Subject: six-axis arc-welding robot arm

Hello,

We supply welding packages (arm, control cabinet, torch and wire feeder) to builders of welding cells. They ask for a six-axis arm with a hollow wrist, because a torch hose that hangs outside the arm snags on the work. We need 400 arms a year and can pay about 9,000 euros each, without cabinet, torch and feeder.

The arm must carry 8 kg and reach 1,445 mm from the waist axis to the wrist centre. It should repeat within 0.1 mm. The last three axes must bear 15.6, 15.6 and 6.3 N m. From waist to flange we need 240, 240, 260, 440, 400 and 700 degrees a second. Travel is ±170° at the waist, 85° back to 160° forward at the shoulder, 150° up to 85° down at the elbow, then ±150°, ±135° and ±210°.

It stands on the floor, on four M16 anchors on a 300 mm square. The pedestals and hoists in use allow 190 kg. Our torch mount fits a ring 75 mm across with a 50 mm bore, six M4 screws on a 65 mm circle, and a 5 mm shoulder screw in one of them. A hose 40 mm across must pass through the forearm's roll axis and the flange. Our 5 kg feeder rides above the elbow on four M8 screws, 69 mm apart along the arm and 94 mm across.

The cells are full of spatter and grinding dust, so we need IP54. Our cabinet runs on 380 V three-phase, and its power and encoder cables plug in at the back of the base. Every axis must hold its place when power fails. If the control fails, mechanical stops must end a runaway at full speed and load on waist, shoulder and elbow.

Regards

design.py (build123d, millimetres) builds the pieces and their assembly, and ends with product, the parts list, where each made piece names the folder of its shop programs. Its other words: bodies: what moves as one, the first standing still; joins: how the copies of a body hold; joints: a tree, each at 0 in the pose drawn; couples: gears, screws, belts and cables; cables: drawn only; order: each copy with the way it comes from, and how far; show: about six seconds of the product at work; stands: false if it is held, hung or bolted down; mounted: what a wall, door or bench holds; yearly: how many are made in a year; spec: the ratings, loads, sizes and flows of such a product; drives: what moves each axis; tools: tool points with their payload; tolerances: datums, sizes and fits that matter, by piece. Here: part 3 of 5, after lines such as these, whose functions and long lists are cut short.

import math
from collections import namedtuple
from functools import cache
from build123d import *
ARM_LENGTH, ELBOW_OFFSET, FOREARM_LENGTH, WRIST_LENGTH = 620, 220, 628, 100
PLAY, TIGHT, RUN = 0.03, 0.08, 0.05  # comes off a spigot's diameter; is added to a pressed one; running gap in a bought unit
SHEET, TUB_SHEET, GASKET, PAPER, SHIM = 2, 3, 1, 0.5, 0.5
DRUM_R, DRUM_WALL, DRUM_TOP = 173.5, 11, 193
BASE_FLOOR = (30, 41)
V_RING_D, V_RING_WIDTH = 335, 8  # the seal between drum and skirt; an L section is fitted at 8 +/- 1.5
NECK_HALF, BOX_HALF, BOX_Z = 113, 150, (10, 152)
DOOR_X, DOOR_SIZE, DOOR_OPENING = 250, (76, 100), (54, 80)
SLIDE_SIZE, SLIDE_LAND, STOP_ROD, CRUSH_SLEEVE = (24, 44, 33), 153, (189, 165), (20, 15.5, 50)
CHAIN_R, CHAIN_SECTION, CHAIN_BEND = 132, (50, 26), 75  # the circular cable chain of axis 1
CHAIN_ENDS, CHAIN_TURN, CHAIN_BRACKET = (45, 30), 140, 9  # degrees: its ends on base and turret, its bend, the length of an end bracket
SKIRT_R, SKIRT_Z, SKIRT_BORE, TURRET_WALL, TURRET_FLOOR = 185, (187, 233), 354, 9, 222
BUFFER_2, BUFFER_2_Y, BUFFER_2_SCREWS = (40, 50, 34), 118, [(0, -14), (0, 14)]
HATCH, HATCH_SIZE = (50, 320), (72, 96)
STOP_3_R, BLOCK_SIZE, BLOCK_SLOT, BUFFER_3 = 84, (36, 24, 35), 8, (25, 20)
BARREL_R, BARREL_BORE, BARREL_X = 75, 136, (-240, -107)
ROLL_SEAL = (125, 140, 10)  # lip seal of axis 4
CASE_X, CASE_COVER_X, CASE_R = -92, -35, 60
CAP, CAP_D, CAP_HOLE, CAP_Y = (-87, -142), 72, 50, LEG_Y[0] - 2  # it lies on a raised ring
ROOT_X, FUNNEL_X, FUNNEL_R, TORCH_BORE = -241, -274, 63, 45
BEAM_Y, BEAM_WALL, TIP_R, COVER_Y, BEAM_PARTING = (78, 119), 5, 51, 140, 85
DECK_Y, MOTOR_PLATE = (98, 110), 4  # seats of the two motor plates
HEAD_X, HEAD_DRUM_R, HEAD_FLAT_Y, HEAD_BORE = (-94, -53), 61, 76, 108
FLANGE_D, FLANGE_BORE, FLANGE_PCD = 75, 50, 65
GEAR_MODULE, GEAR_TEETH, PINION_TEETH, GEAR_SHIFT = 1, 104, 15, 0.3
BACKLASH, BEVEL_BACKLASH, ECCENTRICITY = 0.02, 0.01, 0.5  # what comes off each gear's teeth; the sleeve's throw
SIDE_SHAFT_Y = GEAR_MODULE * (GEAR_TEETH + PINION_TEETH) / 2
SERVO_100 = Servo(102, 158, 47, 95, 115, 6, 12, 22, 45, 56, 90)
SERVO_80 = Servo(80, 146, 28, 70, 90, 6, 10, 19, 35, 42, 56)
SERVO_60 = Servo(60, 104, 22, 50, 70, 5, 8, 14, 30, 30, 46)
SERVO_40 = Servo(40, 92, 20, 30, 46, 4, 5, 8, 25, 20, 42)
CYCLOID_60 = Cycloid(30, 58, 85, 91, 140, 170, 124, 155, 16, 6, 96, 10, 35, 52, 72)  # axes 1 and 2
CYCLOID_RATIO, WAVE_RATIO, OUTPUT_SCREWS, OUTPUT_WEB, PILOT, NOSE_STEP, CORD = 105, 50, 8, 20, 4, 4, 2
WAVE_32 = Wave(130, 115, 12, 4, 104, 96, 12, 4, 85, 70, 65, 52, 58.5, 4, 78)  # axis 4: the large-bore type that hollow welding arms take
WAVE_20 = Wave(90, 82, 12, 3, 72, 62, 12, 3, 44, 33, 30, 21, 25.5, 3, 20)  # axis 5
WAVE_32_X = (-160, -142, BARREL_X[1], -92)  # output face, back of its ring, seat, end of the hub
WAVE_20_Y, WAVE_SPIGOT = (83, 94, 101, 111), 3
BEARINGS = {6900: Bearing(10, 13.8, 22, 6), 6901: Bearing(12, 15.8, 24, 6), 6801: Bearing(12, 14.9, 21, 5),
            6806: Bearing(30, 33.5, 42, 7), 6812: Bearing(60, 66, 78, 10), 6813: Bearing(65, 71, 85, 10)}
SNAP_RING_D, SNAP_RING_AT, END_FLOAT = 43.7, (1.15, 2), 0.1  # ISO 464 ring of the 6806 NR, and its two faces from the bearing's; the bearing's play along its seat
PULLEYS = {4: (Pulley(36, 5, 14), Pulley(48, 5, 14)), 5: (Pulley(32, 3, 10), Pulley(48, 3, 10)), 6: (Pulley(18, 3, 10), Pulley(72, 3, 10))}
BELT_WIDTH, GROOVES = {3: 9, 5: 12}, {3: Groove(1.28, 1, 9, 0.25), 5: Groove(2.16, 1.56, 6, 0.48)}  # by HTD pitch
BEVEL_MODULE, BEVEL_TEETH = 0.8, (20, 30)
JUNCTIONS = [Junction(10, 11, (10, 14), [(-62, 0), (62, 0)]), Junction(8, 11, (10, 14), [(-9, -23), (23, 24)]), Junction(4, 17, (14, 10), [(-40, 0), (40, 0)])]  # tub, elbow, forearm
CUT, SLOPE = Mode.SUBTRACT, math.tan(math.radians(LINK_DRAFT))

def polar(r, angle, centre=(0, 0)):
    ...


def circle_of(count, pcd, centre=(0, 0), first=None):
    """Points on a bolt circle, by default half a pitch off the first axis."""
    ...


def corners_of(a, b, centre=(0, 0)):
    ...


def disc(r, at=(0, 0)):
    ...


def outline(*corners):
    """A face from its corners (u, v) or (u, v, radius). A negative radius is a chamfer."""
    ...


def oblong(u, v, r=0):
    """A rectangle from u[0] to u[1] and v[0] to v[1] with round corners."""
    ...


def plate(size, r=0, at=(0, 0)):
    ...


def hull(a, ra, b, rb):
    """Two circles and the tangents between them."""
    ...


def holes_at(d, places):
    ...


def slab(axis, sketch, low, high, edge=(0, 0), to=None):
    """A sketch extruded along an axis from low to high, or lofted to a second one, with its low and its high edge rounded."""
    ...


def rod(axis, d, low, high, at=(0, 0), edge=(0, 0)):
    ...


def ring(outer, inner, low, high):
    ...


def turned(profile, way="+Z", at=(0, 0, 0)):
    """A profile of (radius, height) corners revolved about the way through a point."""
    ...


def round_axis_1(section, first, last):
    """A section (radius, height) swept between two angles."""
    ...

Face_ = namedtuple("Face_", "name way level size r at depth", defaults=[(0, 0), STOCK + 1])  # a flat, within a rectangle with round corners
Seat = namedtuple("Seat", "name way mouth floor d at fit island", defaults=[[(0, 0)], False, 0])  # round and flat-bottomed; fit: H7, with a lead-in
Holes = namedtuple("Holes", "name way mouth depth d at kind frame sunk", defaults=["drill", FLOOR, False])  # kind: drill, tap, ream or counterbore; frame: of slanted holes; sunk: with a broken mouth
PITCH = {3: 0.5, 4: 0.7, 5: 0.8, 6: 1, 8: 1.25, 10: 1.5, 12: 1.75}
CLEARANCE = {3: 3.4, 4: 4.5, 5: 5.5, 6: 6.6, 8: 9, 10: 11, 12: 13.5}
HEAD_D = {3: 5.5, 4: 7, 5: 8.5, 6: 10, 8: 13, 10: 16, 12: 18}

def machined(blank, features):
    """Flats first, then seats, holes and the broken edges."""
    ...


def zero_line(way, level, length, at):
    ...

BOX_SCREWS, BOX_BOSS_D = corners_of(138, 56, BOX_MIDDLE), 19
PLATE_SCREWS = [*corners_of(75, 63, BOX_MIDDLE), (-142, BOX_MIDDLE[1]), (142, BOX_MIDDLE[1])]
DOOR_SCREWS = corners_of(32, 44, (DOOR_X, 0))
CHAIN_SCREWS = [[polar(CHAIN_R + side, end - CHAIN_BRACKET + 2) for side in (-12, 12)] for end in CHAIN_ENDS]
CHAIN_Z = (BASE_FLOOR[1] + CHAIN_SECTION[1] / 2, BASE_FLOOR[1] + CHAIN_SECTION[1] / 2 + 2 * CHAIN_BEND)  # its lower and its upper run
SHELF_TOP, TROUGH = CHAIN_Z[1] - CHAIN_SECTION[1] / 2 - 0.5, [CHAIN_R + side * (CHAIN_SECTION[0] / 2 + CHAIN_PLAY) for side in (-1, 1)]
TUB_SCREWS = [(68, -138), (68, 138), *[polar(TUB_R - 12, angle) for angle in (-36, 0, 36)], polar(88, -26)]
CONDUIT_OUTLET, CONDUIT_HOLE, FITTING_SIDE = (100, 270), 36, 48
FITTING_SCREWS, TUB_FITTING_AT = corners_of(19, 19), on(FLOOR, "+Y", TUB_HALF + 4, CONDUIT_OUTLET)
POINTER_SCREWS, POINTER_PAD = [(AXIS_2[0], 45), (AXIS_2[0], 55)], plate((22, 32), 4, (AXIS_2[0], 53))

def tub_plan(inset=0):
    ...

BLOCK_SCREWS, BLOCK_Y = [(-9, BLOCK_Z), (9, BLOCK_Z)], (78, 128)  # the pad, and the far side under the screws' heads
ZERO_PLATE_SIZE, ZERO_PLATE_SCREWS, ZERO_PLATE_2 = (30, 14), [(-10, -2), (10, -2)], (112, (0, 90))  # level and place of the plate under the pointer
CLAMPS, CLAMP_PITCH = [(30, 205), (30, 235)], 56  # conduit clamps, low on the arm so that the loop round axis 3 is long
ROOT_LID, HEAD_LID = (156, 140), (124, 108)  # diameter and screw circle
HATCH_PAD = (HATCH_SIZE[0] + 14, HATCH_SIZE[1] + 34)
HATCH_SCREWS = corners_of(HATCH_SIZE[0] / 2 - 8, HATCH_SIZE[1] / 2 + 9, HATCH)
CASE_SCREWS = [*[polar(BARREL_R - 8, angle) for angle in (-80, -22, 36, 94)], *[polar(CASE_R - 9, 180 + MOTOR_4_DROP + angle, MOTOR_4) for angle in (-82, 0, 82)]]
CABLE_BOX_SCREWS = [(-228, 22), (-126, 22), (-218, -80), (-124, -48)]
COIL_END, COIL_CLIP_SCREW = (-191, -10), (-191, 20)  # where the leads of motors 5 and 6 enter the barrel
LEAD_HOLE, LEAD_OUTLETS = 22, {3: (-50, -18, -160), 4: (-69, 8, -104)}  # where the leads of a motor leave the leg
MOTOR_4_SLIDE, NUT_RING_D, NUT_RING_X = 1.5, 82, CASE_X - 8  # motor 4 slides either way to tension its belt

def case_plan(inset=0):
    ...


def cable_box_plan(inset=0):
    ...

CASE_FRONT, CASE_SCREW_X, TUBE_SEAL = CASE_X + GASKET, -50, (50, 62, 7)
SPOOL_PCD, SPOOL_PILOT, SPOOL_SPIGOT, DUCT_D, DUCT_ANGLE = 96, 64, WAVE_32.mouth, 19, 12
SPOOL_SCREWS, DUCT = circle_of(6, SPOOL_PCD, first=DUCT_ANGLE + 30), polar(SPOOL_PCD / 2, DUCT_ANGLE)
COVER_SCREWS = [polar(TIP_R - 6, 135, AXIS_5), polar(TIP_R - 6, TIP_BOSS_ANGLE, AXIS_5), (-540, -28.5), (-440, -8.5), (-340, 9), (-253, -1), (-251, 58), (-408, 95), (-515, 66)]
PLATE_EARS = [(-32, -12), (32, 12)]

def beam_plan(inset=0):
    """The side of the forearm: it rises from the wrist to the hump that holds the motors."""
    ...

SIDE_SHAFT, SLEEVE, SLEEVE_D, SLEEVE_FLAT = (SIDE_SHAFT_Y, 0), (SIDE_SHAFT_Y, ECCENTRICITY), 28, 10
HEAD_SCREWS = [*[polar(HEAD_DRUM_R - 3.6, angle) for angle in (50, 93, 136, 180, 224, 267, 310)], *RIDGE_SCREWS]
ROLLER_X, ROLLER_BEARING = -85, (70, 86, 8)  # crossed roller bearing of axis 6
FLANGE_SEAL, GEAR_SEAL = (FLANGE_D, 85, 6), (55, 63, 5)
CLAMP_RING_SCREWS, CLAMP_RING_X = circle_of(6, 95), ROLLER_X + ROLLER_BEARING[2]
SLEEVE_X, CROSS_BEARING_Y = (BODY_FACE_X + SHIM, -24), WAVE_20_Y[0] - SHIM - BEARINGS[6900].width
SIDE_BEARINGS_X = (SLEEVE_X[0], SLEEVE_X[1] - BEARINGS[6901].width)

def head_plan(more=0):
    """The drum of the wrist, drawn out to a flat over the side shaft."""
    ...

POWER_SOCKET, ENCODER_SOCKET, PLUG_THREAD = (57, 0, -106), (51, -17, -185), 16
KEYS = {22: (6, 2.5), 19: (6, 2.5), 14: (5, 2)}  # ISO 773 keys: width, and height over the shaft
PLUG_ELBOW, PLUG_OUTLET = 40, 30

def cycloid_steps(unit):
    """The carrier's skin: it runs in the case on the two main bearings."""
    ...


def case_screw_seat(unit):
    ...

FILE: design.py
@cache
def make_cycloid_case(unit):
    neck, race, rim, low, high = cycloid_steps(unit)
    r, seat = unit.spigot / 2, unit.seat
    with BuildPart() as case:
        add(turned([(neck + RUN, unit.start), (r - 4, unit.start, -1), (r - 4, seat - 14), (r - PLAY / 2, seat - 14, -1), (r - PLAY / 2, seat - 8.4), (r - 1.5, seat - 8.4), (r - 1.5, seat - 5.6),
                    (r - PLAY / 2, seat - 5.6), (r - PLAY / 2, seat), (unit.flange / 2, seat, -0.5), (unit.flange / 2, unit.end, -1), (rim + RUN, unit.end), (rim + RUN, high + RUN),
                    (race + RUN, high + RUN), (race + RUN, low - RUN), (neck + RUN, low - RUN)]))
        for at in circle_of(unit.case_screws, unit.case_pcd):
            add([rod("Z", CLEARANCE[unit.case_screw], seat, unit.end, at), rod("Z", HEAD_D[unit.case_screw] + 0.8, case_screw_seat(unit), unit.end, at)], mode=CUT)
    return case.part


@cache
def make_cycloid_carrier(unit, servo):
    """Grease passes from the nose through the discs and crank bearings to the open middle of the output face."""
    neck, race, rim, low, high = cycloid_steps(unit)
    with BuildPart() as carrier:
        add(turned([(unit.sleeve / 2 + 1.5, unit.start + 1), (neck, unit.start + 1), (neck, low), (race, low), (race, high), (rim, high), (rim, unit.face, -1), (unit.output_ring / 2 - 4, unit.face),
                    (unit.output_ring / 2 - 4, unit.face - 6), (12.5, unit.face - 6), (12.5, servo.reach + 8), (unit.sleeve / 2 + 1.5, servo.reach + 8)]))
        add([rod("Z", 5, unit.start, unit.face, at) for at in circle_of(3, unit.output_ring - 13)] if unit is CYCLOID_60 else [], mode=CUT)
        add([rod("Z", unit.output_screw, unit.face - 18, unit.face, at) for at in circle_of(OUTPUT_SCREWS, unit.output_pcd)], mode=CUT)
        add(rod("Z", 6, unit.face - 10, unit.face, (unit.output_pcd / 2, 0)), mode=CUT)
    return carrier.part


@cache
def make_input_gear(unit, servo):
    """The sleeve is keyed to the motor's shaft and carries the seal's track. The pinion's teeth are left undrawn"""
    end, (width, height) = servo.reach, KEYS[servo.shaft]
    with BuildPart() as gear:
        add(turned([(servo.shaft / 2, 5, -0.5), (unit.sleeve / 2, 5), (unit.sleeve / 2, end + 7, -2), (12, end + 7), (12, end + 25, -1), (5.5, end + 25), (5.5, end + 10), (3.3, end + 10), (3.3, end), (servo.shaft / 2, end)]))
        add(slab("Z", oblong((0, servo.shaft / 2 + height + 0.3), (-width / 2, width / 2)), 5, end), mode=CUT)
    return gear.part


# ======== Strain wave reducers, drawn at their levels along the axis ========
TAIL_BEARING_X = WAVE_32_X[0] + 3.5  # the front bearing of wave generator 4 lies in the output


def wave_levels(unit):
    """Output face, back of its ring, seat, end of the hub, the back of the output's web, and of the boss that holds a bearing or a seal."""
    return (*WAVE_32_X, WAVE_32_X[0] + 6, TAIL_BEARING_X + BEARINGS[6812].width) if unit is WAVE_32 else (*WAVE_20_Y, WAVE_20_Y[0] + 2, WAVE_20_Y[0] + 4)


@cache
def make_wave_output(unit):
    """Flexspline and outer ring of the crossed roller bearing."""
    face, back, seat, end, web, boss = wave_levels(unit)
    r, mouth, cam = unit.body / 2 + RUN, unit.mouth / 2, unit.hub / 2 + 2
    shoulder = [(mouth + 4, boss + 5), (cam + 0.3, boss + 5), (cam + 0.3, boss)] if unit is WAVE_32 else [(mouth + 4, boss)]
    with BuildPart() as output:
        add(turned([(mouth, face, -0.2), (unit.ring / 2 - PLAY / 2, face, -0.5), (unit.ring / 2 - PLAY / 2, back, -0.5), (r, back), (r, back - 2 + RUN), (r + 1.5, back - 2 + RUN), (r + 1.5, web + 2 - RUN),
                    (r, web + 2 - RUN), (r, web), (mouth + 4, web), *shoulder, (mouth, boss)]))
        add([rod("Z", CLEARANCE[unit.ring_screw], face, back, at) for at in circle_of(unit.ring_screws, unit.ring_pcd)], mode=CUT)
    return output.part


@cache
def make_wave_housing(unit):
    """Circular spline and inner ring of the crossed roller bearing. Size 20 is of the open type, whose wave generator comes loose and is slid in from the input side."""
    face, back, seat, end, web, boss = wave_levels(unit)
    r, cam, pilot, top = unit.body / 2, unit.hub / 2 + 2 + RUN, unit.spigot / 2 - PLAY / 2, seat + WAVE_SPIGOT
    mouth = [(cam - 1, top), (cam - 1, seat - 4 + RUN), (cam, seat - 4 + RUN)] if unit is WAVE_32 else [(cam, top, -0.5)]
    with BuildPart() as housing:
        add(turned([(cam, web + 0.5), (r, web + 0.5), (r, web + 2), (r + 1.5, web + 2), (r + 1.5, back - 2), (r, back - 2), (r, seat, -0.5), (pilot, seat), (pilot, top, -0.5), *mouth]))
        add(rod("Z", unit.mouth + 9, web, boss + 5.5), mode=CUT)
        add([rod("Z", unit.body_screw, seat - 3 * unit.body_screw, seat, at) for at in circle_of(unit.body_screws, unit.body_pcd)], mode=CUT)
    return housing.part


@cache
def make_wave_generator(unit):
    face, back, seat, end, web, boss = wave_levels(unit)
    r, bore, journal, tail = unit.hub / 2, unit.bore / 2, journal_r(unit.journal), BEARINGS[6812]
    start = [(bore, TAIL_BEARING_X), (journal_r(tail.bore), TAIL_BEARING_X, -0.5), (journal_r(tail.bore), boss), (tail.inner / 2, boss), (tail.inner / 2, boss + 3)] if unit is WAVE_32 else [(bore, boss + 0.5), (r, boss + 0.5), (r, boss + 3)]
    with BuildPart() as hub:
        add(turned([*start, (r + 2, boss + 3), (r + 2, seat - 4), (r, seat - 4), (r, seat + WAVE_SPIGOT), (journal, seat + WAVE_SPIGOT), (journal, end, -0.3), (bore, end, -0.3)]))
        add([rod("Z", 3, end - 12, end, at) for at in circle_of(unit.hub_screws, unit.hub_pcd)], mode=CUT)
    return hub.part


# ======== Standard parts ========
@cache
def make_screw(standard, d, length):
    """ISO4762 cap screw, ISO7380 button head screw or ISO4026 set screw."""
    shank = [(0, -length), (d / 2, -length, -min(0.12 * d, 0.6)), (d / 2, 0)]
    head, top, key = {"ISO4762": ([(HEAD_D[d] / 2, 0), (HEAD_D[d] / 2, d, -0.1 * d)], d, 0.8 * d), "ISO4026": ([], 0, 0.5 * d),
                      "ISO7380": ([(0.95 * d, 0), (0.95 * d, 0.08 * d), (0.8 * d, 0.3 * d), (0.42 * d, 0.55 * d)], 0.55 * d, 0.62 * d)}[standard]
    with BuildPart() as screw:
        add(turned([*shank, *head, (0, top)]))
        add(slab("Z", outline(*circle_of(6, key / math.cos(math.pi / 6))), top - (0.33 if standard == "ISO7380" else 0.5) * d, top), mode=CUT)
    return screw.part


@cache
def make_pin(d, length):
    return turned([(0, 0), (d / 2, 0, -0.1 * d), (d / 2, length, -0.1 * d), (0, length)])


WASHERS = {4: (9, 4.3, 0.8), 10: (20, 11, 8)}  # ISO 7089; DIN 7989, thick enough to bridge the crush sleeve's bore


@cache
def make_washer(d):
    outside, bore, thickness = WASHERS[d]
    return ring(outside, bore, 0, thickness)


@cache
def make_nut():
    """ISO4032 M4."""
    with BuildPart() as nut:
        add(slab("Z", outline(*circle_of(6, 7 / math.cos(math.pi / 6), first=0)), 0, 3.2))
        add(turned([(2, 0), (3.5, 0), (4.1, 0.45), (4.1, 2.75), (3.5, 3.2), (2, 3.2)]), mode=Mode.INTERSECT)
    return nut.part


EARTH_LUG = 0.8


@cache
def make_earth_lug():
    """Ring terminal M5; the wire is crimped in along x. The paint is scraped off under it."""
    with BuildPart() as lug:
        add(slab("Z", hull((0, 0), 5, (10, 0), 2), 0, EARTH_LUG))
        add(rod("X", 4.6, 7, 15, (0, 2.5)))
        add(rod("Z", 5.3, 0, EARTH_LUG), mode=CUT)
    return lug.part


TRUNK_D, LANES = 10, [CHAIN_R + 12 * k - 18 for k in range(4)]  # the four trunks lie side by side


def chain_bend(turn):
    """The angle round axis 1 and the height of a place on the chain's bend, which turns through 180 degrees."""
    return CHAIN_TURN + math.degrees(CHAIN_BEND * math.sin(math.radians(turn)) / CHAIN_R), sum(CHAIN_Z) / 2 - CHAIN_BEND * math.cos(math.radians(turn))

def chain_duct():
    """Both runs and the bend. The links are drawn as one duct"""
    (width, height), turns = CHAIN_SECTION, range(0, 181, 10)
    skin, room = plate(CHAIN_SECTION), plate((width - 3, height - 8))
    in_the_bend = lambda section, turn: Rot(0, 0, chain_bend(turn)[0]) * Pos(CHAIN_R, 0, chain_bend(turn)[1]) * Rot(turn, 0, 0) * (Plane.XZ * section)
    with BuildPart() as duct:
        add([round_axis_1(Pos(CHAIN_R, z) * skin, end - 3, CHAIN_TURN) for z, end in zip(CHAIN_Z, CHAIN_ENDS)])
        loft([in_the_bend(skin, turn) for turn in turns], ruled=True)
        add([round_axis_1(Pos(CHAIN_R, z) * room, end, CHAIN_TURN) for z, end in zip(CHAIN_Z, CHAIN_ENDS)], mode=CUT)
        loft([in_the_bend(room, turn) for turn in turns], ruled=True, mode=CUT)
    return duct.part


@cache
def make_chain_run(upper):
    """The cable chain above or below the shelf, with the end bracket whose comb grips the trunks. The bend rolls at half the turret's speed, but is drawn with the base"""
    (width, height), z, end = CHAIN_SECTION, CHAIN_Z[upper], CHAIN_ENDS[upper]
    start, levels = end - CHAIN_BRACKET - 1, (z + height / 2 - 4, TURRET_FLOOR) if upper else (BASE_FLOOR[1], BASE_FLOOR[1] + 4)
    with BuildPart() as run:
        add(chain_duct())
        add(rod("Z", 2 * DRUM_R, *((0, SHELF_TOP + 0.5) if upper else (SHELF_TOP + 0.5, TURRET_FLOOR))), mode=CUT)
        add(round_axis_1(oblong((CHAIN_R - width / 2, CHAIN_R + width / 2), levels), start, end - 3))
        add([round_axis_1(disc(TRUNK_D / 2, (r, z)), start, end + 1) for r in LANES], mode=CUT)
        add([rod("Z", 5 if upper else CLEARANCE[5], *levels, at) for at in CHAIN_SCREWS[upper]], mode=CUT)
    return run.part


@cache
def make_v_ring():
    """Stretched over the drum's spigot; its lip runs under the ledge in the skirt."""
    r, top = V_RING_D / 2, V_RING_WIDTH
    return turned([(r, 0), (r + 6.5, 0), (r + 6.5, 3.4), (r + 1.8, 3.4), (r + 6.5, top - 0.7), (r + 6.2, top), (r + 5.4, top), (r, 5)])


@cache
def make_breather():
    """Sintered plug: it lets out damp and keeps out dust."""
    with BuildPart() as plug:
        add(rod("Z", 8, -8, 0))
        add(slab("Z", outline(*circle_of(6, 12 / math.cos(math.pi / 6))), 0, 5))
    return plug.part


@cache
def make_grease_nipple():
    """DIN 3405 A, M6."""
    with BuildPart() as nipple:
        add(rod("Z", 6, -6, 0))
        add(slab("Z", outline(*circle_of(6, 7 / math.cos(math.pi / 6))), 0, 3))
        add(turned([(0, 1.5), (2.5, 3), (0, 3)]), mode=CUT)
    return nipple.part


@cache
def make_shim(bore, outside):
    """DIN 988; its thickness is picked at assembly."""
    return ring(outside - 0.1, bore, 0, SHIM)


@cache
def make_standoff():
    return ring(4.2, 3, 0, 8)


@cache
def make_o_ring(bore, cord):
    with BuildPart() as o_ring:
        Torus((bore + cord) / 2, cord / 2)
    return o_ring.part


@cache
def make_lip_seal(bore, outside, width):
    """ISO 6194 rotary shaft seal, open toward +z."""
    r, R, shell = bore / 2, outside / 2, min(1.2, (outside - bore) / 7)
    return turned([(r + 0.6, 0), (R, 0), (R, width, -0.4), (R - shell, width), (R - shell, 1.5), (r + 1.8, 1.5), (r + 1.6, width - 1), (r + 0.6, width - 1), (r, width - 2), (r, width - 2.6)])


@cache
def make_inner_ring(size):
    bore, inner, outside, width = BEARINGS[size]
    return ring(inner, bore, 0, width)


@cache
def make_outer_ring(size):
    """The balls are drawn as part of the outer ring"""
    bore, inner, outside, width = BEARINGS[size]
    return turned([(inner / 2 + 0.25, 0), (outside / 2, 0, -0.3), (outside / 2, width, -0.3), (inner / 2 + 0.25, width)])


@cache
def make_wrist_input_ring():
    """The 6806 holds wave generator 5 against thrust both ways: its face lies on the reducer's spigot, and its snap ring under a shoulder in the forearm."""
    with BuildPart() as outer:
        add([make_outer_ring(6806), ring(SNAP_RING_D, BEARINGS[6806].outside - 1, *SNAP_RING_AT)])
    return outer.part


@cache
def make_roller_ring(outer):
    """A ring of the crossed roller bearing, with its V-shaped race."""
    bore, outside, width = ROLLER_BEARING
    r, back = (bore + outside) / 4 + (RUN if outer else -RUN), (outside if outer else bore) / 2
    return turned([(back, 0, -0.3), (r, 0), (r, width / 2 - 2), (r + 2, width / 2), (r, width / 2 + 2), (r, width), (back, width, -0.3)])


BUFFER_PLATE = 4  # the steel plate that a block buffer is bonded to


def block_buffer(size, screw, places):
    with BuildPart() as buffer:
        add(slab("Z", plate(size[:2], 2), 0, size[2], (0, 1.5)))
        for at in places:
            add([rod("Z", CLEARANCE[screw], 0, BUFFER_PLATE, at), rod("Z", HEAD_D[screw] + 1, BUFFER_PLATE, size[2], at)], mode=CUT)
    return buffer.part


@cache
def make_buffer_2():
    return block_buffer(BUFFER_2, 8, BUFFER_2_SCREWS)


BUFFER_STUD = 10


@cache
def make_buffer_3():
    return turned([(0, -BUFFER_STUD), (3, -BUFFER_STUD, -0.6), (3, 0), (BUFFER_3[0] / 2, 0), (BUFFER_3[0] / 2, BUFFER_3[1], 2), (0, BUFFER_3[1])])


LEADS = {1: (10, 6.5), 3: (7, 5.5), 4: (6, 5)}  # diameters of a motor's power and encoder leads; those of motor 2 are as those of motor 1
LEAD_PITCH = 9


@cache
def make_lid_grommet():
    """Split, so that it closes round the two leads of a motor after their plugs have passed its hole."""
    r = GROMMET_HOLE / 2
    with BuildPart() as grommet:
        add(turned([(0, -2), (r + 1.5, -2, 0.8), (r + 1.5, 0), (r, 0), (r, TUB_SHEET), (r + 3, TUB_SHEET), (r + 3, TUB_SHEET + 2, 0.8), (0, TUB_SHEET + 2)]))
        add([rod("Z", d, -2, TUB_SHEET + 2, (side * GROMMET_PITCH / 2, 0)) for d, side in zip(LEADS[1], (-1, 1))], mode=CUT)
    return grommet.part


@cache
def make_lead_grommet(axis):
    """A slit rubber insert for the two leads of a motor."""
    with BuildPart() as grommet:
        add(turned([(0, -6), (LEAD_HOLE / 2 + 0.7, -6, -1.2), (LEAD_HOLE / 2 + 0.7, 0), (0, 0)]))
        add([rod("Z", d, -6, 0, (side * LEAD_PITCH / 2, 0)) for d, side in zip(LEADS[axis], (1, -1))], mode=CUT)
    return grommet.part


COIL_D, COIL_LEADS, CLIP_FOOT = 4.5, circle_of(4, 6.8), 3


@cache
def make_coil_grommet():
    """A slit rubber insert that grips the coil's four leads in the duct."""
    with BuildPart() as grommet:
        add(turned([(0, -10), (DUCT_D / 2 + 0.7, -10, -1), (DUCT_D / 2 + 0.7, 0), (0, 0)]))
        add([rod("Z", COIL_D, -10, 0, at) for at in COIL_LEADS], mode=CUT)
    return grommet.part


@cache
def make_coil_clip():
    """Its eye closes round the coil's four leads; y runs from the eye to the screw."""
    screw = (0, math.dist(COIL_END, COIL_CLIP_SCREW))
    with BuildPart() as clip:
        add([slab("Z", hull((0, 0), 7, screw, 4.5), 0, CLIP_FOOT), rod("Z", 15, 0, 10)])
        add([rod("Z", 11.3, 0, 10), rod("Z", CLEARANCE[4], 0, CLIP_FOOT, screw)], mode=CUT)
    return clip.part


@cache
def make_key():
    """ISO 773 parallel key, 3 x 3 x 6, standing along z."""
    return slab("X", plate((3, 6), 1.4), 0, 3)


CONDUIT_D, CONDUIT_RISE = 28.5, 18  # NW 23


@cache
def make_conduit_fitting():
    """Its collet, in the barrel that enters the wall, locks into the conduit's corrugations."""
    with BuildPart() as fitting:
        add(slab("Z", plate((FITTING_SIDE, FITTING_SIDE), 5), 0, 4))
        add(rod("Z", CONDUIT_HOLE - 2, -18, 0))
        add([rod("Z", CONDUIT_D, -18, 4), *[rod("Z", CLEARANCE[4], 0, 4, at) for at in FITTING_SCREWS]], mode=CUT)
    return fitting.part


@cache
def make_conduit_clamp():
    with BuildPart() as clamp:
        add(slab("Z", plate((CLAMP_PITCH + 14, 18), 6), 0, 4))
        add(slab("Y", outline((-CONDUIT_RISE, 1), (CONDUIT_RISE, 1), *[(side * CONDUIT_RISE, 2 * CONDUIT_RISE, CONDUIT_RISE - 0.5) for side in (1, -1)]), -9, 9))
        add(rod("Y", CONDUIT_D, -10, 10, (0, CONDUIT_RISE)), mode=CUT)
        add([rod("Z", CLEARANCE[5], 0, 4, (k * CLAMP_PITCH / 2, 0)) for k in (-1, 1)], mode=CUT)
    return clamp.part


def socket_screws(length, at=(0, 0)):
    return corners_of(length / 2 - 5, 16, at)


@cache
def make_bulkhead_socket(length):
    """EN 175301-801 rectangular connector: bulkhead housing with its insert."""
    with BuildPart() as socket:
        add(slab("Z", plate((length, 43.4), 4), 0, 4))
        add(slab("Z", plate((length - 20, 43.4), 5), 4, 29, (0, 1)))
        add(slab("Z", plate((length - 26, 37), 3), 8, 29), mode=CUT)
        add(slab("Z", plate((length - 36, 27), 2), -18, 24))
        add([rod("Y", 5, -25, 25, (k * (length / 2 - 24), 16)) for k in (-1, 1)])  # pins for the hood's levers
        add([rod("Z", 3, 16, 24, (6.7 * (i - (length - 54) // 6.7 / 2), 5 * k)) for i in range(int((length - 54) // 6.7) + 1) for k in (-1, 1)], mode=CUT)
        add([rod("Z", CLEARANCE[4], 0, 4, at) for at in socket_screws(length)], mode=CUT)
    return socket.part


JUNCTION_HEIGHT, JUNCTION_TOP, JUNCTION_WIDTH = 12, 22, 32


def junction_plugs(junction):
    """One row, then the other."""
    return [(junction.pitch * (k - (junction.leads - 1) / 2), side * JUNCTION_WIDTH / 4) for side in (-1, 1) for k in range(junction.leads)]


def make_junction_block(junction):
    """Keyed plugs of six poles. Each passes the duct of axis 4 and every hole on its lead's way."""
    with BuildPart() as block:
        add(slab("Z", plate((junction.leads * junction.pitch + 4, JUNCTION_WIDTH), 3), 0, JUNCTION_HEIGHT))
        add([slab("Z", hull((0, 0), 8, at, 5.5), 0, JUNCTION_HEIGHT) for at in junction.screws])
        add([slab("Z", plate(junction.plug, 1, at), JUNCTION_HEIGHT, JUNCTION_TOP) for at in junction_plugs(junction)])
        add([rod("Z", CLEARANCE[4], 0, JUNCTION_HEIGHT, at) for at in junction.screws], mode=CUT)
    return block.part


PRESSURE_ANGLE = math.radians(20)


def half_tooth(module, teeth, shift, r, backlash=BACKLASH):
    """Half the angle that an involute tooth takes up at a radius."""
    pitch, unrolled = module * teeth / 2, lambda a: math.tan(a) - a
    thickness = module * (math.pi / 2 + 2 * shift * math.tan(PRESSURE_ANGLE)) - backlash
    return math.degrees(thickness / 2 / pitch + unrolled(PRESSURE_ANGLE) - unrolled(math.acos(min(1, pitch * math.cos(PRESSURE_ANGLE) / r))))


def involute(module, teeth, shift=0, first=0, depth=(1, 1.25)):
    """A gear's outline, with a tooth at the angle first."""
    pitch, half = module * teeth / 2, lambda r: half_tooth(module, teeth, shift, r)
    base, tip, root = pitch * math.cos(PRESSURE_ANGLE), pitch + module * (depth[0] + shift), pitch - module * (depth[1] - shift)
    start, edges = max(root, base), []
    for k in range(teeth):
        middle = first + k * 360 / teeth
        rising, falling = ([polar(r, middle + side * half(r)) for r in (start, (start + tip) / 2, tip)] for side in (-1, 1))
        foot, next_foot = polar(root, middle + half(root)), polar(root, middle + 360 / teeth - half(root))
        edges += [Edge.make_three_point_arc(*rising), Edge.make_line(rising[2], falling[2]), Edge.make_three_point_arc(*falling), Edge.make_line(foot, next_foot)]
        if root < base:
            edges += [Edge.make_line(falling[0], foot), Edge.make_line(polar(root, middle - half(root)), rising[0])]
    return Face(Wire(edges))


BEVEL_PINS = {20: (2, 15), 30: (3, 17)}  # teeth: cross pin, and its distance from the apex


@cache
def make_bevel_gear(teeth, bore, hub, back, first=0):
    """Straight bevel gear of the pair 20 : 30. The apex is the origin, and the hub lies toward -z."""
    mate = sum(BEVEL_TEETH) - teeth
    r, heel, cone = BEVEL_MODULE * teeth / 2, BEVEL_MODULE * mate / 2, math.atan2(teeth, mate)
    toe, pitch = 0.7, 360 / teeth
    cone_r = r / math.cos(cone)  # the flank is that of a spur gear of this radius
    on_flank = lambda h: polar(cone_r + h * BEVEL_MODULE, half_tooth(BEVEL_MODULE, teeth / math.cos(cone), 0, cone_r + h * BEVEL_MODULE, BEVEL_BACKLASH))
    flank = [((u - cone_r) / BEVEL_MODULE, v / BEVEL_MODULE) for u, v in map(on_flank, (-1.6, -0.7, -0.35, 0, 0.35, 0.7, 1))]  # height over the pitch cone and half thickness, in modules
    section = lambda h, f: (f * (r + h * BEVEL_MODULE * math.cos(cone)), f * (h * BEVEL_MODULE * math.sin(cone) - heel))
    corner = lambda h, w, f: (section(h, f)[0], f * w * BEVEL_MODULE, section(h, f)[1])
    outer, inner = section(-1.25, 1.04), section(-1.25, toe - 0.04)
    with BuildPart() as gear:
        add(turned([(bore / 2, -back), (hub / 2, -back, -0.3), (hub / 2, outer[1] - 0.6), (outer[0], outer[1] - 0.6), outer, inner, (bore / 2, inner[1])]))
        tooth = Solid.make_loft([Wire.make_polygon([corner(h, side * w, f) for side in (-1, 1) for h, w in flank[::-side]]) for f in (1, toe)], True)
        add([tooth.rotate(Axis.Z, (first + k) * pitch) for k in range(teeth)])
        add(rod("X", BEVEL_PINS[teeth][0], -hub, hub, (0, -BEVEL_PINS[teeth][1])), mode=CUT)
    return gear.part


def pulley_r(pulley):
    """Outside radius of an HTD pulley."""
    return pulley.teeth * pulley.pitch / 2 / math.pi - {3: 0.38, 5: 0.57}[pulley.pitch]


@cache
def make_belt(axis, distance):
    """From the driven pulley at the origin to the motor's pulley on the x axis. Its teeth are left undrawn"""
    small, large = PULLEYS[axis]
    band = lambda over: hull((0, 0), pulley_r(large) + over, (distance, 0), pulley_r(small) + over)
    with BuildPart() as belt:
        add(slab("Z", band(0.35 * small.pitch), -BELT_WIDTH[small.pitch] / 2, BELT_WIDTH[small.pitch] / 2))
        add(slab("Z", band(0), -10, 10), mode=CUT)
    return belt.part


# ======== Turned pieces, drawn at their levels along z. Profiles run from the low end of the bore round the outside ========
def slip(d):
    return (d - PLAY) / 2


def journal_r(d):
    """The radius of a bearing's seat on a shaft."""
    return (d + (0.008 if d <= 10 else 0.011)) / 2


FLANGE_X, GEAR_X, GEAR_SCREW_PCD = (-WRIST_LENGTH, ROLLER_X + 11), (-70, -60), 62
FLANGE_PROFILE = [(FLANGE_BORE / 2, FLANGE_X[0], -1), (FLANGE_D / 2, FLANGE_X[0], -1), (FLANGE_D / 2, ROLLER_X, -0.3), (journal_r(ROLLER_BEARING[0]), ROLLER_X), (journal_r(ROLLER_BEARING[0]), FLANGE_X[1], -0.5), (FLANGE_BORE / 2, FLANGE_X[1], -0.5)]
TOOL_SCREWS = circle_of(6, FLANGE_PCD)
FLANGE_HOLES = [Holes("tool screws", "-Z", FLANGE_X[0], 12, 4, TOOL_SCREWS, "tap"),
                Holes("seat for a shoulder screw that clocks the tool", "-Z", FLANGE_X[0], 3, 5, TOOL_SCREWS[1:2], "ream"),
                zero_line("-Z", FLANGE_X[0], 3.5, (0, FLANGE_BORE / 2 + 2.5)), zero_line("-Z", FLANGE_X[0], 3.5, (0, FLANGE_D / 2 - 0.5)),
                Holes("gear screws", "+Z", FLANGE_X[1], 8, 3, circle_of(8, GEAR_SCREW_PCD), "tap")]


def make_tool_flange():
    return machined(turned(FLANGE_PROFILE), FLANGE_HOLES)


GEAR_TIP_R = GEAR_MODULE * (GEAR_TEETH / 2 + 1 - GEAR_SHIFT)
GEAR_END, GEAR_PILOT_R = HEAD_X[1] + GEAR_SEAL[2] + 1, ROLLER_BEARING[0] / 2  # the pilot is tight on the journal of the flange's bearing
HOLLOW_GEAR_PROFILE = [(FLANGE_BORE / 2, FLANGE_X[1] + 0.3), (GEAR_PILOT_R, FLANGE_X[1] + 0.3), (GEAR_PILOT_R, CLAMP_RING_X, -0.3), (38, CLAMP_RING_X, -0.3), (38, GEAR_X[0], -0.6),
                       (GEAR_TIP_R, GEAR_X[0]), (GEAR_TIP_R, GEAR_X[1]), (GEAR_SEAL[0] / 2, GEAR_X[1]), (GEAR_SEAL[0] / 2, GEAR_END, -0.7), (FLANGE_BORE / 2, GEAR_END, -0.7)]
HOLLOW_GEAR_HOLES = [Holes("gear screws", "-Z", FLANGE_X[1] + 0.3, 15, CLEARANCE[3], circle_of(8, GEAR_SCREW_PCD))]


def toothed(blank, teeth, shift, levels):
    """Cuts the gaps of a spur gear."""
    with BuildPart() as gaps:
        add(rod("Z", GEAR_MODULE * (teeth + 6), *levels))
        add(slab("Z", involute(GEAR_MODULE, teeth, shift, depth=(1.1, 1.25)), *levels), mode=CUT)
    with BuildPart() as gear:
        add(blank)
        add(gaps.part, mode=CUT)
    return gear.part


def make_hollow_gear():
    # The last gear of axis 6, screwed to the tool flange
    # It is hobbed last, on its ground pilot, in steel that is tempered as sold, and is never quenched, so it stays round.
    # Against the hard pinion its flanks bear 840 MPa for life; they see 540 at the wrist's allowed load and 830 at the drive's rated torque.
    return toothed(machined(turned(HOLLOW_GEAR_PROFILE), HOLLOW_GEAR_HOLES), GEAR_TEETH, -GEAR_SHIFT, GEAR_X)


PINION_X, PINION_TIP_R = (GEAR_X[0] - 0.5, HEAD_X[1] - 2), GEAR_MODULE * (PINION_TEETH / 2 + 1 + GEAR_SHIFT)
WHEEL_BACK, WHEEL_BORE = SLEEVE_X[1], 8
SIDE_SHAFT_PROFILE = [(0, PINION_X[0]), (PINION_TIP_R, PINION_X[0], -0.3), (PINION_TIP_R, PINION_X[1], -0.3), (6.5, PINION_X[1]), (6.5, SIDE_BEARINGS_X[0]), (journal_r(12), SIDE_BEARINGS_X[0]),
                      (journal_r(12), WHEEL_BACK - 0.2, -0.4), (slip(WHEEL_BORE), WHEEL_BACK - 0.2), (slip(WHEEL_BORE), -9, -0.4), (0, -9)]
SIDE_SHAFT_HOLES = [Holes("cross pin", "+X", 4.5, 9, BEVEL_PINS[30][0], [(0, -BEVEL_PINS[30][1])], "ream")]


def make_side_shaft():
    # Runs beside the bore of the wrist, from the bevel gears to the hollow gear
    # Its teeth are hardened. They grow by 0.015 across, which the eccentric sleeve takes up.
    return toothed(machined(turned(SIDE_SHAFT_PROFILE), SIDE_SHAFT_HOLES), PINION_TEETH, GEAR_SHIFT, PINION_X)


SLEEVE_R, SLEEVE_BORE = SLEEVE_D / 2 - 0.01, 17
SLEEVE_PROFILE = [(7, SLEEVE_X[0]), (SLEEVE_R, SLEEVE_X[0], -0.3), (SLEEVE_R, SLEEVE_X[1], -0.3), (7, SLEEVE_X[1])]
SLEEVE_CUTS = [Seat("front bearing seat", "-Z", SLEEVE_X[0], SLEEVE_X[0] + BEARINGS[6901].width, BEARINGS[6901].outside, [(0, -ECCENTRICITY)], True),
               Seat("bore", "-Z", SLEEVE_X[0] + BEARINGS[6901].width, SIDE_BEARINGS_X[1] + 0.5, SLEEVE_BORE, [(0, -ECCENTRICITY)]),
               Seat("rear bearing seat", "+Z", SLEEVE_X[1], SIDE_BEARINGS_X[1], BEARINGS[6901].outside, [(0, -ECCENTRICITY)], True),
               Face_("flat for the set screws", "+Y", SLEEVE_FLAT, (SLEEVE_D + 12, 8), 3.999, (0, sum(SLEEVE_X) / 2), SLEEVE_D / 2 - SLEEVE_FLAT)]


def make_eccentric_sleeve():
    # Holds the side shaft's bearings. Turned by 15 degrees either way, it moves the pinion 0.13 into or out of mesh
    return machined(turned(SLEEVE_PROFILE), SLEEVE_CUTS)


HUB_BEARINGS_Y, CROSS_SEAL = (WAVE_20_Y[0] + 5, WAVE_20_Y[3] - 8), (14, WAVE_20.mouth, 3)  # between cross shaft and wave generator 5
SPACER_Y = (HUB_BEARINGS_Y[0] + BEARINGS[6801].width, HUB_BEARINGS_Y[1])
SPACER_PROFILE = [(6.05, SPACER_Y[0], -0.2), (7.4, SPACER_Y[0], -0.2), (7.4, SPACER_Y[1], -0.2), (6.05, SPACER_Y[1], -0.2)]


def make_bearing_spacer():
    # Between the inner rings of the bearings in the hub of reducer 5
    return turned(SPACER_PROFILE)


TEETH_AT = {4: CASE_X + 5, 5: WAVE_20_Y[3] + 0.5, 6: 124}  # where each belt's teeth begin
CROSS_SHAFT_Y, PINION_BORE, KEY_Y, KEY_FLOOR = (68.5, 130.5), 6, 126.7, 3.2
COLLAR_Y, JOURNAL_END_Y = (CROSS_BEARING_Y + BEARINGS[6900].width, HUB_BEARINGS_Y[0]), HUB_BEARINGS_Y[1] + BEARINGS[6801].width + 1
CROSS_SHAFT_PROFILE = [(0, CROSS_SHAFT_Y[0]), (slip(PINION_BORE), CROSS_SHAFT_Y[0], -0.4), (slip(PINION_BORE), CROSS_BEARING_Y + 0.2), (journal_r(10), CROSS_BEARING_Y + 0.2, -0.4), (journal_r(10), COLLAR_Y[0]),
                       (CROSS_SEAL[0] / 2, COLLAR_Y[0], -0.5), (CROSS_SEAL[0] / 2, COLLAR_Y[1], -0.4), (journal_r(12), COLLAR_Y[1]), (journal_r(12), JOURNAL_END_Y, -0.5), (journal_r(10), JOURNAL_END_Y),
                       (journal_r(10), CROSS_SHAFT_Y[1], -0.4), (0, CROSS_SHAFT_Y[1])]
CROSS_SHAFT_HOLES = [Holes("cross pin", "+X", 3.5, 7, BEVEL_PINS[20][0], [(0, SIDE_SHAFT_Y + BEVEL_PINS[20][1])], "ream"),
                     Face_("keyseat", "+X", KEY_FLOOR, (3, 6.2), 1.499, (0, KEY_Y), 3),
                     Holes("pulley screw", "+Z", CROSS_SHAFT_Y[1], 9.5, 4, [(0, 0)], "tap")]


def make_cross_shaft():
    # Takes the drive of axis 6 through the hollow reducer of axis 5
    return machined(turned(CROSS_SHAFT_PROFILE), CROSS_SHAFT_HOLES)


SPOOL_X, TUBE_X = (ROOT_X + 15, WAVE_32_X[0] - 11), (-180, CASE_COVER_X - 1)
SPOOL_RIM, SPOOL_WAIST_R = ROLL_SEAL[0] / 2, 30  # the rim is the seal's track, hard anodised
SPOOL_FLANGE_R, RIM_LEAD_IN = SPOOL_RIM - 1, (2, 3.5)  # the flange passes through the seal, and a cone of 30 degrees opens its lip for the rim
SPOOL_PROFILE = [(TORCH_BORE / 2, ROOT_X - 3, -0.5), (slip(SPOOL_PILOT), ROOT_X - 3, -0.5), (slip(SPOOL_PILOT), ROOT_X), (SPOOL_RIM, ROOT_X, -1),
                 (SPOOL_RIM, SPOOL_X[0] - RIM_LEAD_IN[1]), (SPOOL_RIM - RIM_LEAD_IN[0], SPOOL_X[0]), (SPOOL_WAIST_R, SPOOL_X[0]), (SPOOL_WAIST_R, SPOOL_X[1]), (SPOOL_FLANGE_R, SPOOL_X[1]), (SPOOL_FLANGE_R, WAVE_32_X[0], -1),
                 (slip(SPOOL_SPIGOT), WAVE_32_X[0]), (slip(SPOOL_SPIGOT), WAVE_32_X[0] + 3, -1), (TUBE_SEAL[0] / 2, WAVE_32_X[0] + 3, -0.5), (TUBE_SEAL[0] / 2, TUBE_X[0]), (TORCH_BORE / 2, TUBE_X[0])]
SPOOL_HOLES = [Holes("forearm screws", "-Z", ROOT_X, 16, CLEARANCE[6], SPOOL_SCREWS), Holes("cable duct", "-Z", ROOT_X, 16, DUCT_D, [DUCT]),
               Holes("holes for the driver", "+Z", WAVE_32_X[0], 12, 11, SPOOL_SCREWS),
               Holes("reducer screws", "+Z", WAVE_32_X[0], 12.5, WAVE_32.ring_screw, circle_of(WAVE_32.ring_screws, WAVE_32.ring_pcd), "tap")]


def make_cable_spool():
    # Carries the forearm on reducer 4. The leads of motors 5 and 6 wind round its waist
    return machined(turned(SPOOL_PROFILE), SPOOL_HOLES)


TUBE_PROFILE = [(TORCH_BORE / 2, TUBE_X[0]), ((TUBE_SEAL[0] + TIGHT) / 2, TUBE_X[0], -0.7), ((TUBE_SEAL[0] + TIGHT) / 2, TUBE_X[1], -0.7), (TORCH_BORE / 2, TUBE_X[1], -0.7)]


def make_torch_tube():
    # Lines the bore of axis 4
    return turned(TUBE_PROFILE)


CAP_STUB_R, CAP_GROOVE, CAP_GROOVE_R = CAP_HOLE / 2 - 0.1, (3, 6), CAP_HOLE / 2 - 1.5  # an O-ring seals the cap and holds it; a blade under its rim lifts it
CAP_PROFILE = [(0, -2), (9, -2), (9, -6), (18, -6, -0.6), (18, -4), (CAP_D / 2, -4, -0.8), (CAP_D / 2, -1.2), (CAP_D / 2 - 5, -1.2), (CAP_D / 2 - 5, 0), (CAP_STUB_R, 0), (CAP_STUB_R, CAP_GROOVE[0]), (CAP_GROOVE_R, CAP_GROOVE[0]),
               (CAP_GROOVE_R, CAP_GROOVE[1]), (CAP_STUB_R, CAP_GROOVE[1]), (CAP_STUB_R, 9, -1), (0, 9)]


def make_elbow_cap():
    return turned(CAP_PROFILE)


# ======== Pulleys ========
def groove_side(pulley):
    """One side of the groove that lies on the x axis: the centres of its bottom and of its tip's rounding, and the direction across its flank."""
    groove, r = GROOVES[pulley.pitch], pulley_r(pulley)
    bottom = (r - groove.depth + groove.bottom, 0)
    start, along = polar(groove.bottom + groove.tip, -groove.flank - 90, bottom), polar(1, -groove.flank)
    ahead = start[0] * along[0] + start[1] * along[1]
    flank = math.sqrt(ahead ** 2 + (r - groove.tip) ** 2 - math.hypot(*start) ** 2) - ahead
    return bottom, polar(flank, -groove.flank, start), -groove.flank - 90


def grooved(blank, pulley, level):
    """Cuts the grooves: each has a round bottom, flared flanks and rounded tips."""
    groove, (bottom, tip, normal) = GROOVES[pulley.pitch], groove_side(pulley)
    outward = math.degrees(math.atan2(tip[1], tip[0]))
    side = [polar(groove.bottom, normal, bottom), *[polar(groove.tip, angle, tip) for angle in (normal + 180, (normal + 180 + outward) / 2, outward)], polar(pulley_r(pulley) + 1, outward)]
    sides = side, [(u, -v) for u, v in side]
    edges = [edge for s in sides for edge in (Edge.make_line(*s[:2]), Edge.make_three_point_arc(*s[1:4]), Edge.make_line(*s[3:]))]
    section = Face(Wire([*edges, Edge.make_three_point_arc(sides[0][0], polar(groove.bottom, 180, bottom), sides[1][0]), Edge.make_line(sides[0][-1], sides[1][-1])]))
    gap = slab("Z", section, level, level + pulley.width)
    with BuildPart() as wheel:
        add(blank)
        add([gap.rotate(Axis.Z, k * 360 / pulley.teeth) for k in range(pulley.teeth)], mode=CUT)
    return wheel.part


SERVOS = {1: SERVO_100, 2: SERVO_100, 3: SERVO_80, 4: SERVO_60, 5: SERVO_40, 6: SERVO_40}
MOTOR_TEETH_AT = {4: TEETH_AT[4] - BARREL_X[1], 5: TEETH_AT[5] - DECK_Y[0], 6: TEETH_AT[6] - DECK_Y[1]}  # from the motor's face
SET_SCREWS = {4: (26, 9, 16), 5: (8.5, 3.5, 5), 6: (9, 3.5, 5)}  # level, radius of the key or flat, length


def motor_pulley_profile(axis):
    pulley, bore, start = PULLEYS[axis][0], SERVOS[axis].shaft / 2, MOTOR_TEETH_AT[axis]
    r, hub, rim, low = pulley_r(pulley), bore + 5, round(pulley_r(pulley)) + 3, start - (11 if axis == 4 else 8.5)
    return [(bore, low, -0.3), (hub, low, -0.5), (hub, start - 1.2), (rim, start - 1.2), (rim, start), (r, start), (r, start + pulley.width), (bore, start + pulley.width, -0.3)]


def motor_pulley_holes(axis):
    top = pulley_r(PULLEYS[4][0]) if axis == 4 else SERVOS[axis].shaft / 2 + 5
    return [Holes("set screw", "+X", top, top - SERVOS[axis].shaft / 2 + 1.5, 4, [(0, SET_SCREWS[axis][0])], "tap")]


KEYWAY_4 = (KEYS[SERVO_60.shaft][0], SERVO_60.shaft / 2 + KEYS[SERVO_60.shaft][1] + 0.3)  # width, and depth from the axis


def make_motor_pulley(axis):
    with BuildPart() as pulley:
        add(grooved(machined(turned(motor_pulley_profile(axis)), motor_pulley_holes(axis)), PULLEYS[axis][0], MOTOR_TEETH_AT[axis]))
        if axis == 4:
            add(slab("Z", oblong((0, KEYWAY_4[1]), (-KEYWAY_4[0] / 2, KEYWAY_4[0] / 2)), 0, 40), mode=CUT)
    return pulley.part


def make_motor_pulley_4():
    return make_motor_pulley(4)


def make_motor_pulley_5():
    return make_motor_pulley(5)


def make_motor_pulley_6():
    return make_motor_pulley(6)


PULLEY_TOP = {axis: TEETH_AT[axis] + PULLEYS[axis][1].width + (1.5 if axis == 4 else 1) for axis in PULLEYS}
PULLEY_SCREW_AT = {4: PULLEY_TOP[4], 5: PULLEY_TOP[5] - 5, 6: CROSS_SHAFT_Y[1] + 2}


def pulley_rim(axis):
    pulley = PULLEYS[axis][1]
    r, rim, end = pulley_r(pulley), round(pulley_r(pulley)) + 3, TEETH_AT[axis] + pulley.width
    return [(r, TEETH_AT[axis]), (r, end), (rim, end), (rim, PULLEY_TOP[axis])]


INPUT_BEARING_AT = {4: WAVE_32_X[2] + WAVE_SPIGOT, 5: WAVE_20_Y[2] + WAVE_SPIGOT}  # each pulley clamps its bearing's inner ring
HUB_4_X, HUB_4_BORE_R = INPUT_BEARING_AT[4] + BEARINGS[6813].width, WAVE_32.journal / 2 + 0.025
SPIGOT_5_Y = HUB_BEARINGS_Y[1] + BEARINGS[6801].width + 1  # ends 1 short of the hub's bearing, so that only the shimmed 6900 places the cross shaft
PULLEY_PROFILES = {
    4: [(WAVE_32.bore / 2, WAVE_32_X[3]), (HUB_4_BORE_R, WAVE_32_X[3]), (HUB_4_BORE_R, HUB_4_X, -0.3), (WAVE_32.hub / 2, HUB_4_X, -0.3), (WAVE_32.hub / 2, TEETH_AT[4]), *pulley_rim(4), (WAVE_32.bore / 2, PULLEY_TOP[4], -0.5)],
    5: [(8.5, SPIGOT_5_Y), (slip(WAVE_20.bore), SPIGOT_5_Y, -0.4), (slip(WAVE_20.bore), WAVE_20_Y[3]), (WAVE_20.hub / 2, WAVE_20_Y[3]), (WAVE_20.hub / 2, TEETH_AT[5]), *pulley_rim(5), (8.5, PULLEY_TOP[5], -0.3)],
    6: [(2.25, CROSS_SHAFT_Y[1]), (5.02, CROSS_SHAFT_Y[1]), (5.02, TEETH_AT[6] - 0.5, -0.3), (12, TEETH_AT[6] - 0.5), (12, TEETH_AT[6]), *pulley_rim(6), (8, PULLEY_TOP[6], -0.4), (8, PULLEY_SCREW_AT[6]), (2.25, PULLEY_SCREW_AT[6])]}
PULLEY_HOLES = {4: [Holes("hub screws", "+Z", PULLEY_TOP[4], 21, CLEARANCE[3], circle_of(WAVE_32.hub_screws, WAVE_32.hub_pcd))],
                5: [Holes("hub screws", "+Z", PULLEY_TOP[5], 12, CLEARANCE[3], circle_of(WAVE_20.hub_screws, WAVE_20.hub_pcd)),
                    Seat("counterbores", "+Z", PULLEY_TOP[5], PULLEY_SCREW_AT[5], 6.2, circle_of(WAVE_20.hub_screws, WAVE_20.hub_pcd))],
                6: [Face_("keyway", "-Z", CROSS_SHAFT_Y[1], (7.9, 3), 1.499, (3.95, 0), 8)]}


def make_pulley(axis):
    return grooved(machined(turned(PULLEY_PROFILES[axis]), PULLEY_HOLES[axis]), PULLEYS[axis][1], TEETH_AT[axis])


def make_pulley_4():
    return make_pulley(4)


def make_pulley_5():
    return make_pulley(5)


def make_pulley_6():
    return make_pulley(6)


# ======== Flat pieces: they lie on z = 0 ========
Flat = namedtuple("Flat", "thickness outline cutouts drilled", defaults=[[]])


def cut_flat(flat):
    with BuildPart() as sheet:
        add(slab("Z", flat.outline, 0, flat.thickness))
        add([slab("Z", cutout, 0, flat.thickness) for cutout in flat.cutouts], mode=CUT)
    return machined(sheet.part, flat.drilled)


def tapped_through(name, thickness, d, places):
    return Holes(name, "+Z", thickness, thickness + 2 * PITCH[d], d, places, "tap")


PLATE_THICKNESS, SOCKETS, PLATE_EARTH = 5, {140: (50, 96), 93: (-72, 96)}, (0, 42)
BOX_PLAN = oblong((-BOX_HALF, BOX_HALF), BOX_Z, 4)
CONNECTOR_PLATE = Flat(PLATE_THICKNESS, BOX_PLAN, [*holes_at(CLEARANCE[4], PLATE_SCREWS), *[plate((length - 28, 35), 3, at) for length, at in SOCKETS.items()]],
                       [tapped_through("socket screws", PLATE_THICKNESS, 4, [p for length, at in SOCKETS.items() for p in socket_screws(length, at)]), tapped_through("earth screw", PLATE_THICKNESS, 5, [PLATE_EARTH])])
BOARD_SIZE, BOARD_THICKNESS, BOARD_SCREWS = (48, 76), 1.6, corners_of(20, 34)
CELL_HOLDERS, HOLDER_PEGS = [(-9.5, 25), (9.5, 25)], [(6, -2.75), (-6, -49.23)]  # Keystone 2460
BATTERY_DOOR = Flat(SHEET, plate(DOOR_SIZE, 8), holes_at(CLEARANCE[4], [(x - DOOR_X, y) for x, y in DOOR_SCREWS]), [Holes("standoffs", "+Z", SHEET, SHEET + 1, 4.2, BOARD_SCREWS, "ream")])
GROMMET_HOLE, GROMMET_PITCH = 50, 30
GROMMETS = [(POWER_SOCKET[0] + PLUG_ELBOW + GROMMET_PITCH / 2, 0), (108, 66)]
RIM_BLOCK, RIM_BLOCK_SIZE = (98, -113), (18, 70, 34)
RIM_BLOCK_SCREWS, TUB_JUNCTION = [(RIM_BLOCK[0], RIM_BLOCK[1] + y) for y in (-15, 15)], (180, -4)
TUB_JUNCTION_SCREWS = [(TUB_JUNCTION[0], TUB_JUNCTION[1] + along) for along, aside in JUNCTIONS[0].screws]

TUB_LID = Flat(TUB_SHEET, tub_plan(), [*holes_at(CLEARANCE[4], TUB_SCREWS + TUB_JUNCTION_SCREWS), *holes_at(GROMMET_HOLE, GROMMETS), *holes_at(CLEARANCE[5], [*RIM_BLOCK_SCREWS, RIM_BLOCK])])
RIM_PLATE = Flat(SHEET, plate((46, 74), 4, RIM_BLOCK), holes_at(CLEARANCE[5], [*RIM_BLOCK_SCREWS, RIM_BLOCK]))
SHOULDER_LID, ELBOW_LID = (Flat(SHEET, disc(d / 2), holes_at(CLEARANCE[4], circle_of(4, pcd))) for d, pcd in (ROOT_LID, HEAD_LID))
HATCH_PLATE = Flat(SHEET, plate(HATCH_PAD, 12, HATCH), holes_at(CLEARANCE[4], HATCH_SCREWS))
CLAMP_RING = Flat(3, disc(52), [disc(40.5), *holes_at(CLEARANCE[3], CLAMP_RING_SCREWS)])
MOTOR_PLATE_FLAT = Flat(MOTOR_PLATE, outline((21, -21, 3), (21, 5, 3), (40, 5, 6.5), (40, 19, 6.5), (21, 19), (19, 21), (-21, 21, 3), (-21, -5, 3), (-40, -5, 6.5), (-40, -19, 6.5), (-21, -19), (-19, -21)),
                        [disc(SERVO_40.spigot / 2 + 0.1), *[hull((x - 1.5, z), 2.25, (x + 1.5, z), 2.25) for x, z in PLATE_EARS]],
                        [tapped_through("motor screws", MOTOR_PLATE, SERVO_40.screw, circle_of(4, SERVO_40.pcd))])  # slotted, to tension the belt
NUT_RING = Flat(5, disc(NUT_RING_D / 2), [disc(16)], [tapped_through("motor screws", 5, SERVO_60.screw, circle_of(4, SERVO_60.pcd))])
ZERO_MARK_SIZE, TICK = (12, 14), (0.3, 9)
ZERO_PLATE = Flat(1.5, plate(ZERO_PLATE_SIZE, 2), holes_at(CLEARANCE[3], ZERO_PLATE_SCREWS))


def make_connector_plate():
    return cut_flat(CONNECTOR_PLATE)


def make_battery_door():
    return cut_flat(BATTERY_DOOR)


def make_tub_lid():
    return cut_flat(TUB_LID)


def make_rim_plate():
    return cut_flat(RIM_PLATE)


def make_shoulder_lid():
    return cut_flat(SHOULDER_LID)


def make_elbow_lid():
    return cut_flat(ELBOW_LID)


def make_hatch_plate():
    return cut_flat(HATCH_PLATE)


def make_clamp_ring():
    return cut_flat(CLAMP_RING)


def make_motor_plate():
    return cut_flat(MOTOR_PLATE_FLAT)


def make_nut_ring():
    return cut_flat(NUT_RING)


def make_zero_mark():
    with BuildPart() as mark:
        add(slab("Z", plate(ZERO_MARK_SIZE, 1), 0, 1))
        add(slab("Z", plate(TICK[::-1]), 0.7, 1), mode=CUT)
    return mark.part


def make_zero_plate():
    with BuildPart() as mark:
        add(cut_flat(ZERO_PLATE))
        add(slab("Z", plate(TICK), ZERO_PLATE.thickness - 0.3, ZERO_PLATE.thickness), mode=CUT)
    return mark.part


def make_battery_board():
    return cut_flat(Flat(BOARD_THICKNESS, plate(BOARD_SIZE), [*holes_at(3.2, BOARD_SCREWS), *holes_at(2.64, [(x + u, y + v) for x, y in CELL_HOLDERS for u, v in HOLDER_PEGS])]))


GASKET_SHEET = 1.2  # squeezed to GASKET


def gasket(outer, inner, screws, boss):
    """A band between two outlines, with an eye round each screw. screws: hole diameter and places."""
    with BuildSketch() as opening:
        add(inner)
        add(holes_at(boss, [at for d, places in screws for at in places]), mode=CUT)
    return Flat(GASKET_SHEET, outer, [max(opening.faces(), key=lambda f: f.area), *[hole for d, places in screws for hole in holes_at(d, places)]])


BOX_GASKET = gasket(BOX_PLAN, oblong((7 - BOX_HALF, BOX_HALF - 7), (BOX_Z[0] + 7, BOX_Z[1] - 7), 2), [(CLEARANCE[6], BOX_SCREWS), (CLEARANCE[4], PLATE_SCREWS)], BOX_BOSS_D)
DOOR_GASKET = Flat(GASKET_SHEET, BATTERY_DOOR.outline, [plate(DOOR_OPENING, 6), *BATTERY_DOOR.cutouts])
TUB_GASKET = gasket(tub_plan(), tub_plan(7), [(CLEARANCE[4], TUB_SCREWS)], 15)
BELT_CASE_GASKET = gasket(case_plan(), case_plan(5), [(CLEARANCE[5], CASE_SCREWS)], 14)
CABLE_BOX_GASKET = gasket(cable_box_plan(), cable_box_plan(6), [(CLEARANCE[5], CABLE_BOX_SCREWS)], 14)
FOREARM_GASKET = gasket(beam_plan(), beam_plan(BEAM_WALL), [(CLEARANCE[4], COVER_SCREWS)], 11)


def wrist_room():
    with BuildSketch() as room:
        add([disc(HEAD_BORE / 2 + 0.1), disc(10.5, SIDE_SHAFT)])
    return room.face()


WRIST_GASKET = Flat(PAPER, head_plan(), [wrist_room(), *holes_at(CLEARANCE[3], HEAD_SCREWS)])  # oil-proof gasket paper


def make_wrist_gasket():
    return cut_flat(WRIST_GASKET)


def make_box_gasket():
    return cut_flat(BOX_GASKET)


def make_door_gasket():
    return cut_flat(DOOR_GASKET)


def make_tub_gasket():
    return cut_flat(TUB_GASKET)


def make_belt_case_gasket():
    return cut_flat(BELT_CASE_GASKET)


def make_cable_box_gasket():
    return cut_flat(CABLE_BOX_GASKET)


def make_forearm_gasket():
    return cut_flat(FOREARM_GASKET)


# ======== Stops and marks ========
POINTER_SHEET, POINTER_WIDTH, POINTER_HEEL, POINTER_STEP, POINTER_RISE, POINTER_TIP, POINTER_POINT = 3, 14, -7, 22, 22, 47, 12


def make_pointer():
    """Points at the tick of the zero plate when axis 2 stands at zero. x runs from its first screw toward the arm."""
    step, rise, half, t = POINTER_STEP, POINTER_RISE, POINTER_WIDTH / 2, POINTER_SHEET
    with BuildPart() as pointer:
        add(slab("Y", outline((POINTER_HEEL, 0), (step + t, 0, 2 * t), (step + t, rise, t), (POINTER_TIP, rise), (POINTER_TIP, rise + t), (step, rise + t, 2 * t), (step, t, t), (POINTER_HEEL, t)), -half, half))
        add(slab("Z", outline((POINTER_HEEL, -half, 2), (POINTER_TIP - POINTER_POINT, -half), (POINTER_TIP, -1), (POINTER_TIP, 1), (POINTER_TIP - POINTER_POINT, half), (POINTER_HEEL, half, 2)), 0, 30), mode=Mode.INTERSECT)
        add([rod("Z", CLEARANCE[4], 0, t, (y - POINTER_SCREWS[0][1], 0)) for x, y in POINTER_SCREWS], mode=CUT)
    return pointer.part


BUFFER_3_LEVEL = BLOCK_SIZE[2] - BUFFER_3[0] / 2
BLOCK_HOLES = [Holes("screws", "-Z", 0, 15, 8, [(x, 0) for x, z in BLOCK_SCREWS], "tap")]
BLOCK_JIG = [Holes("buffer studs", way, side * BLOCK_SIZE[0] / 2, BUFFER_STUD + 1.5, 6, [(0, BUFFER_3_LEVEL)], "tap") for way, side in (("+X", 1), ("-X", -1))]
RIM_BLOCK_HOLES = [Holes("screws", "-Z", 0, 12, 5, [(0, y - RIM_BLOCK[1]) for x, y in [*RIM_BLOCK_SCREWS, RIM_BLOCK]], "tap")]


SLIDE_HOLES = [Holes("rod", "+Y", SLIDE_SIZE[1] / 2, 26, 10, [(0, STOP_ROD[1] - SLIDE_LAND)], "tap")]
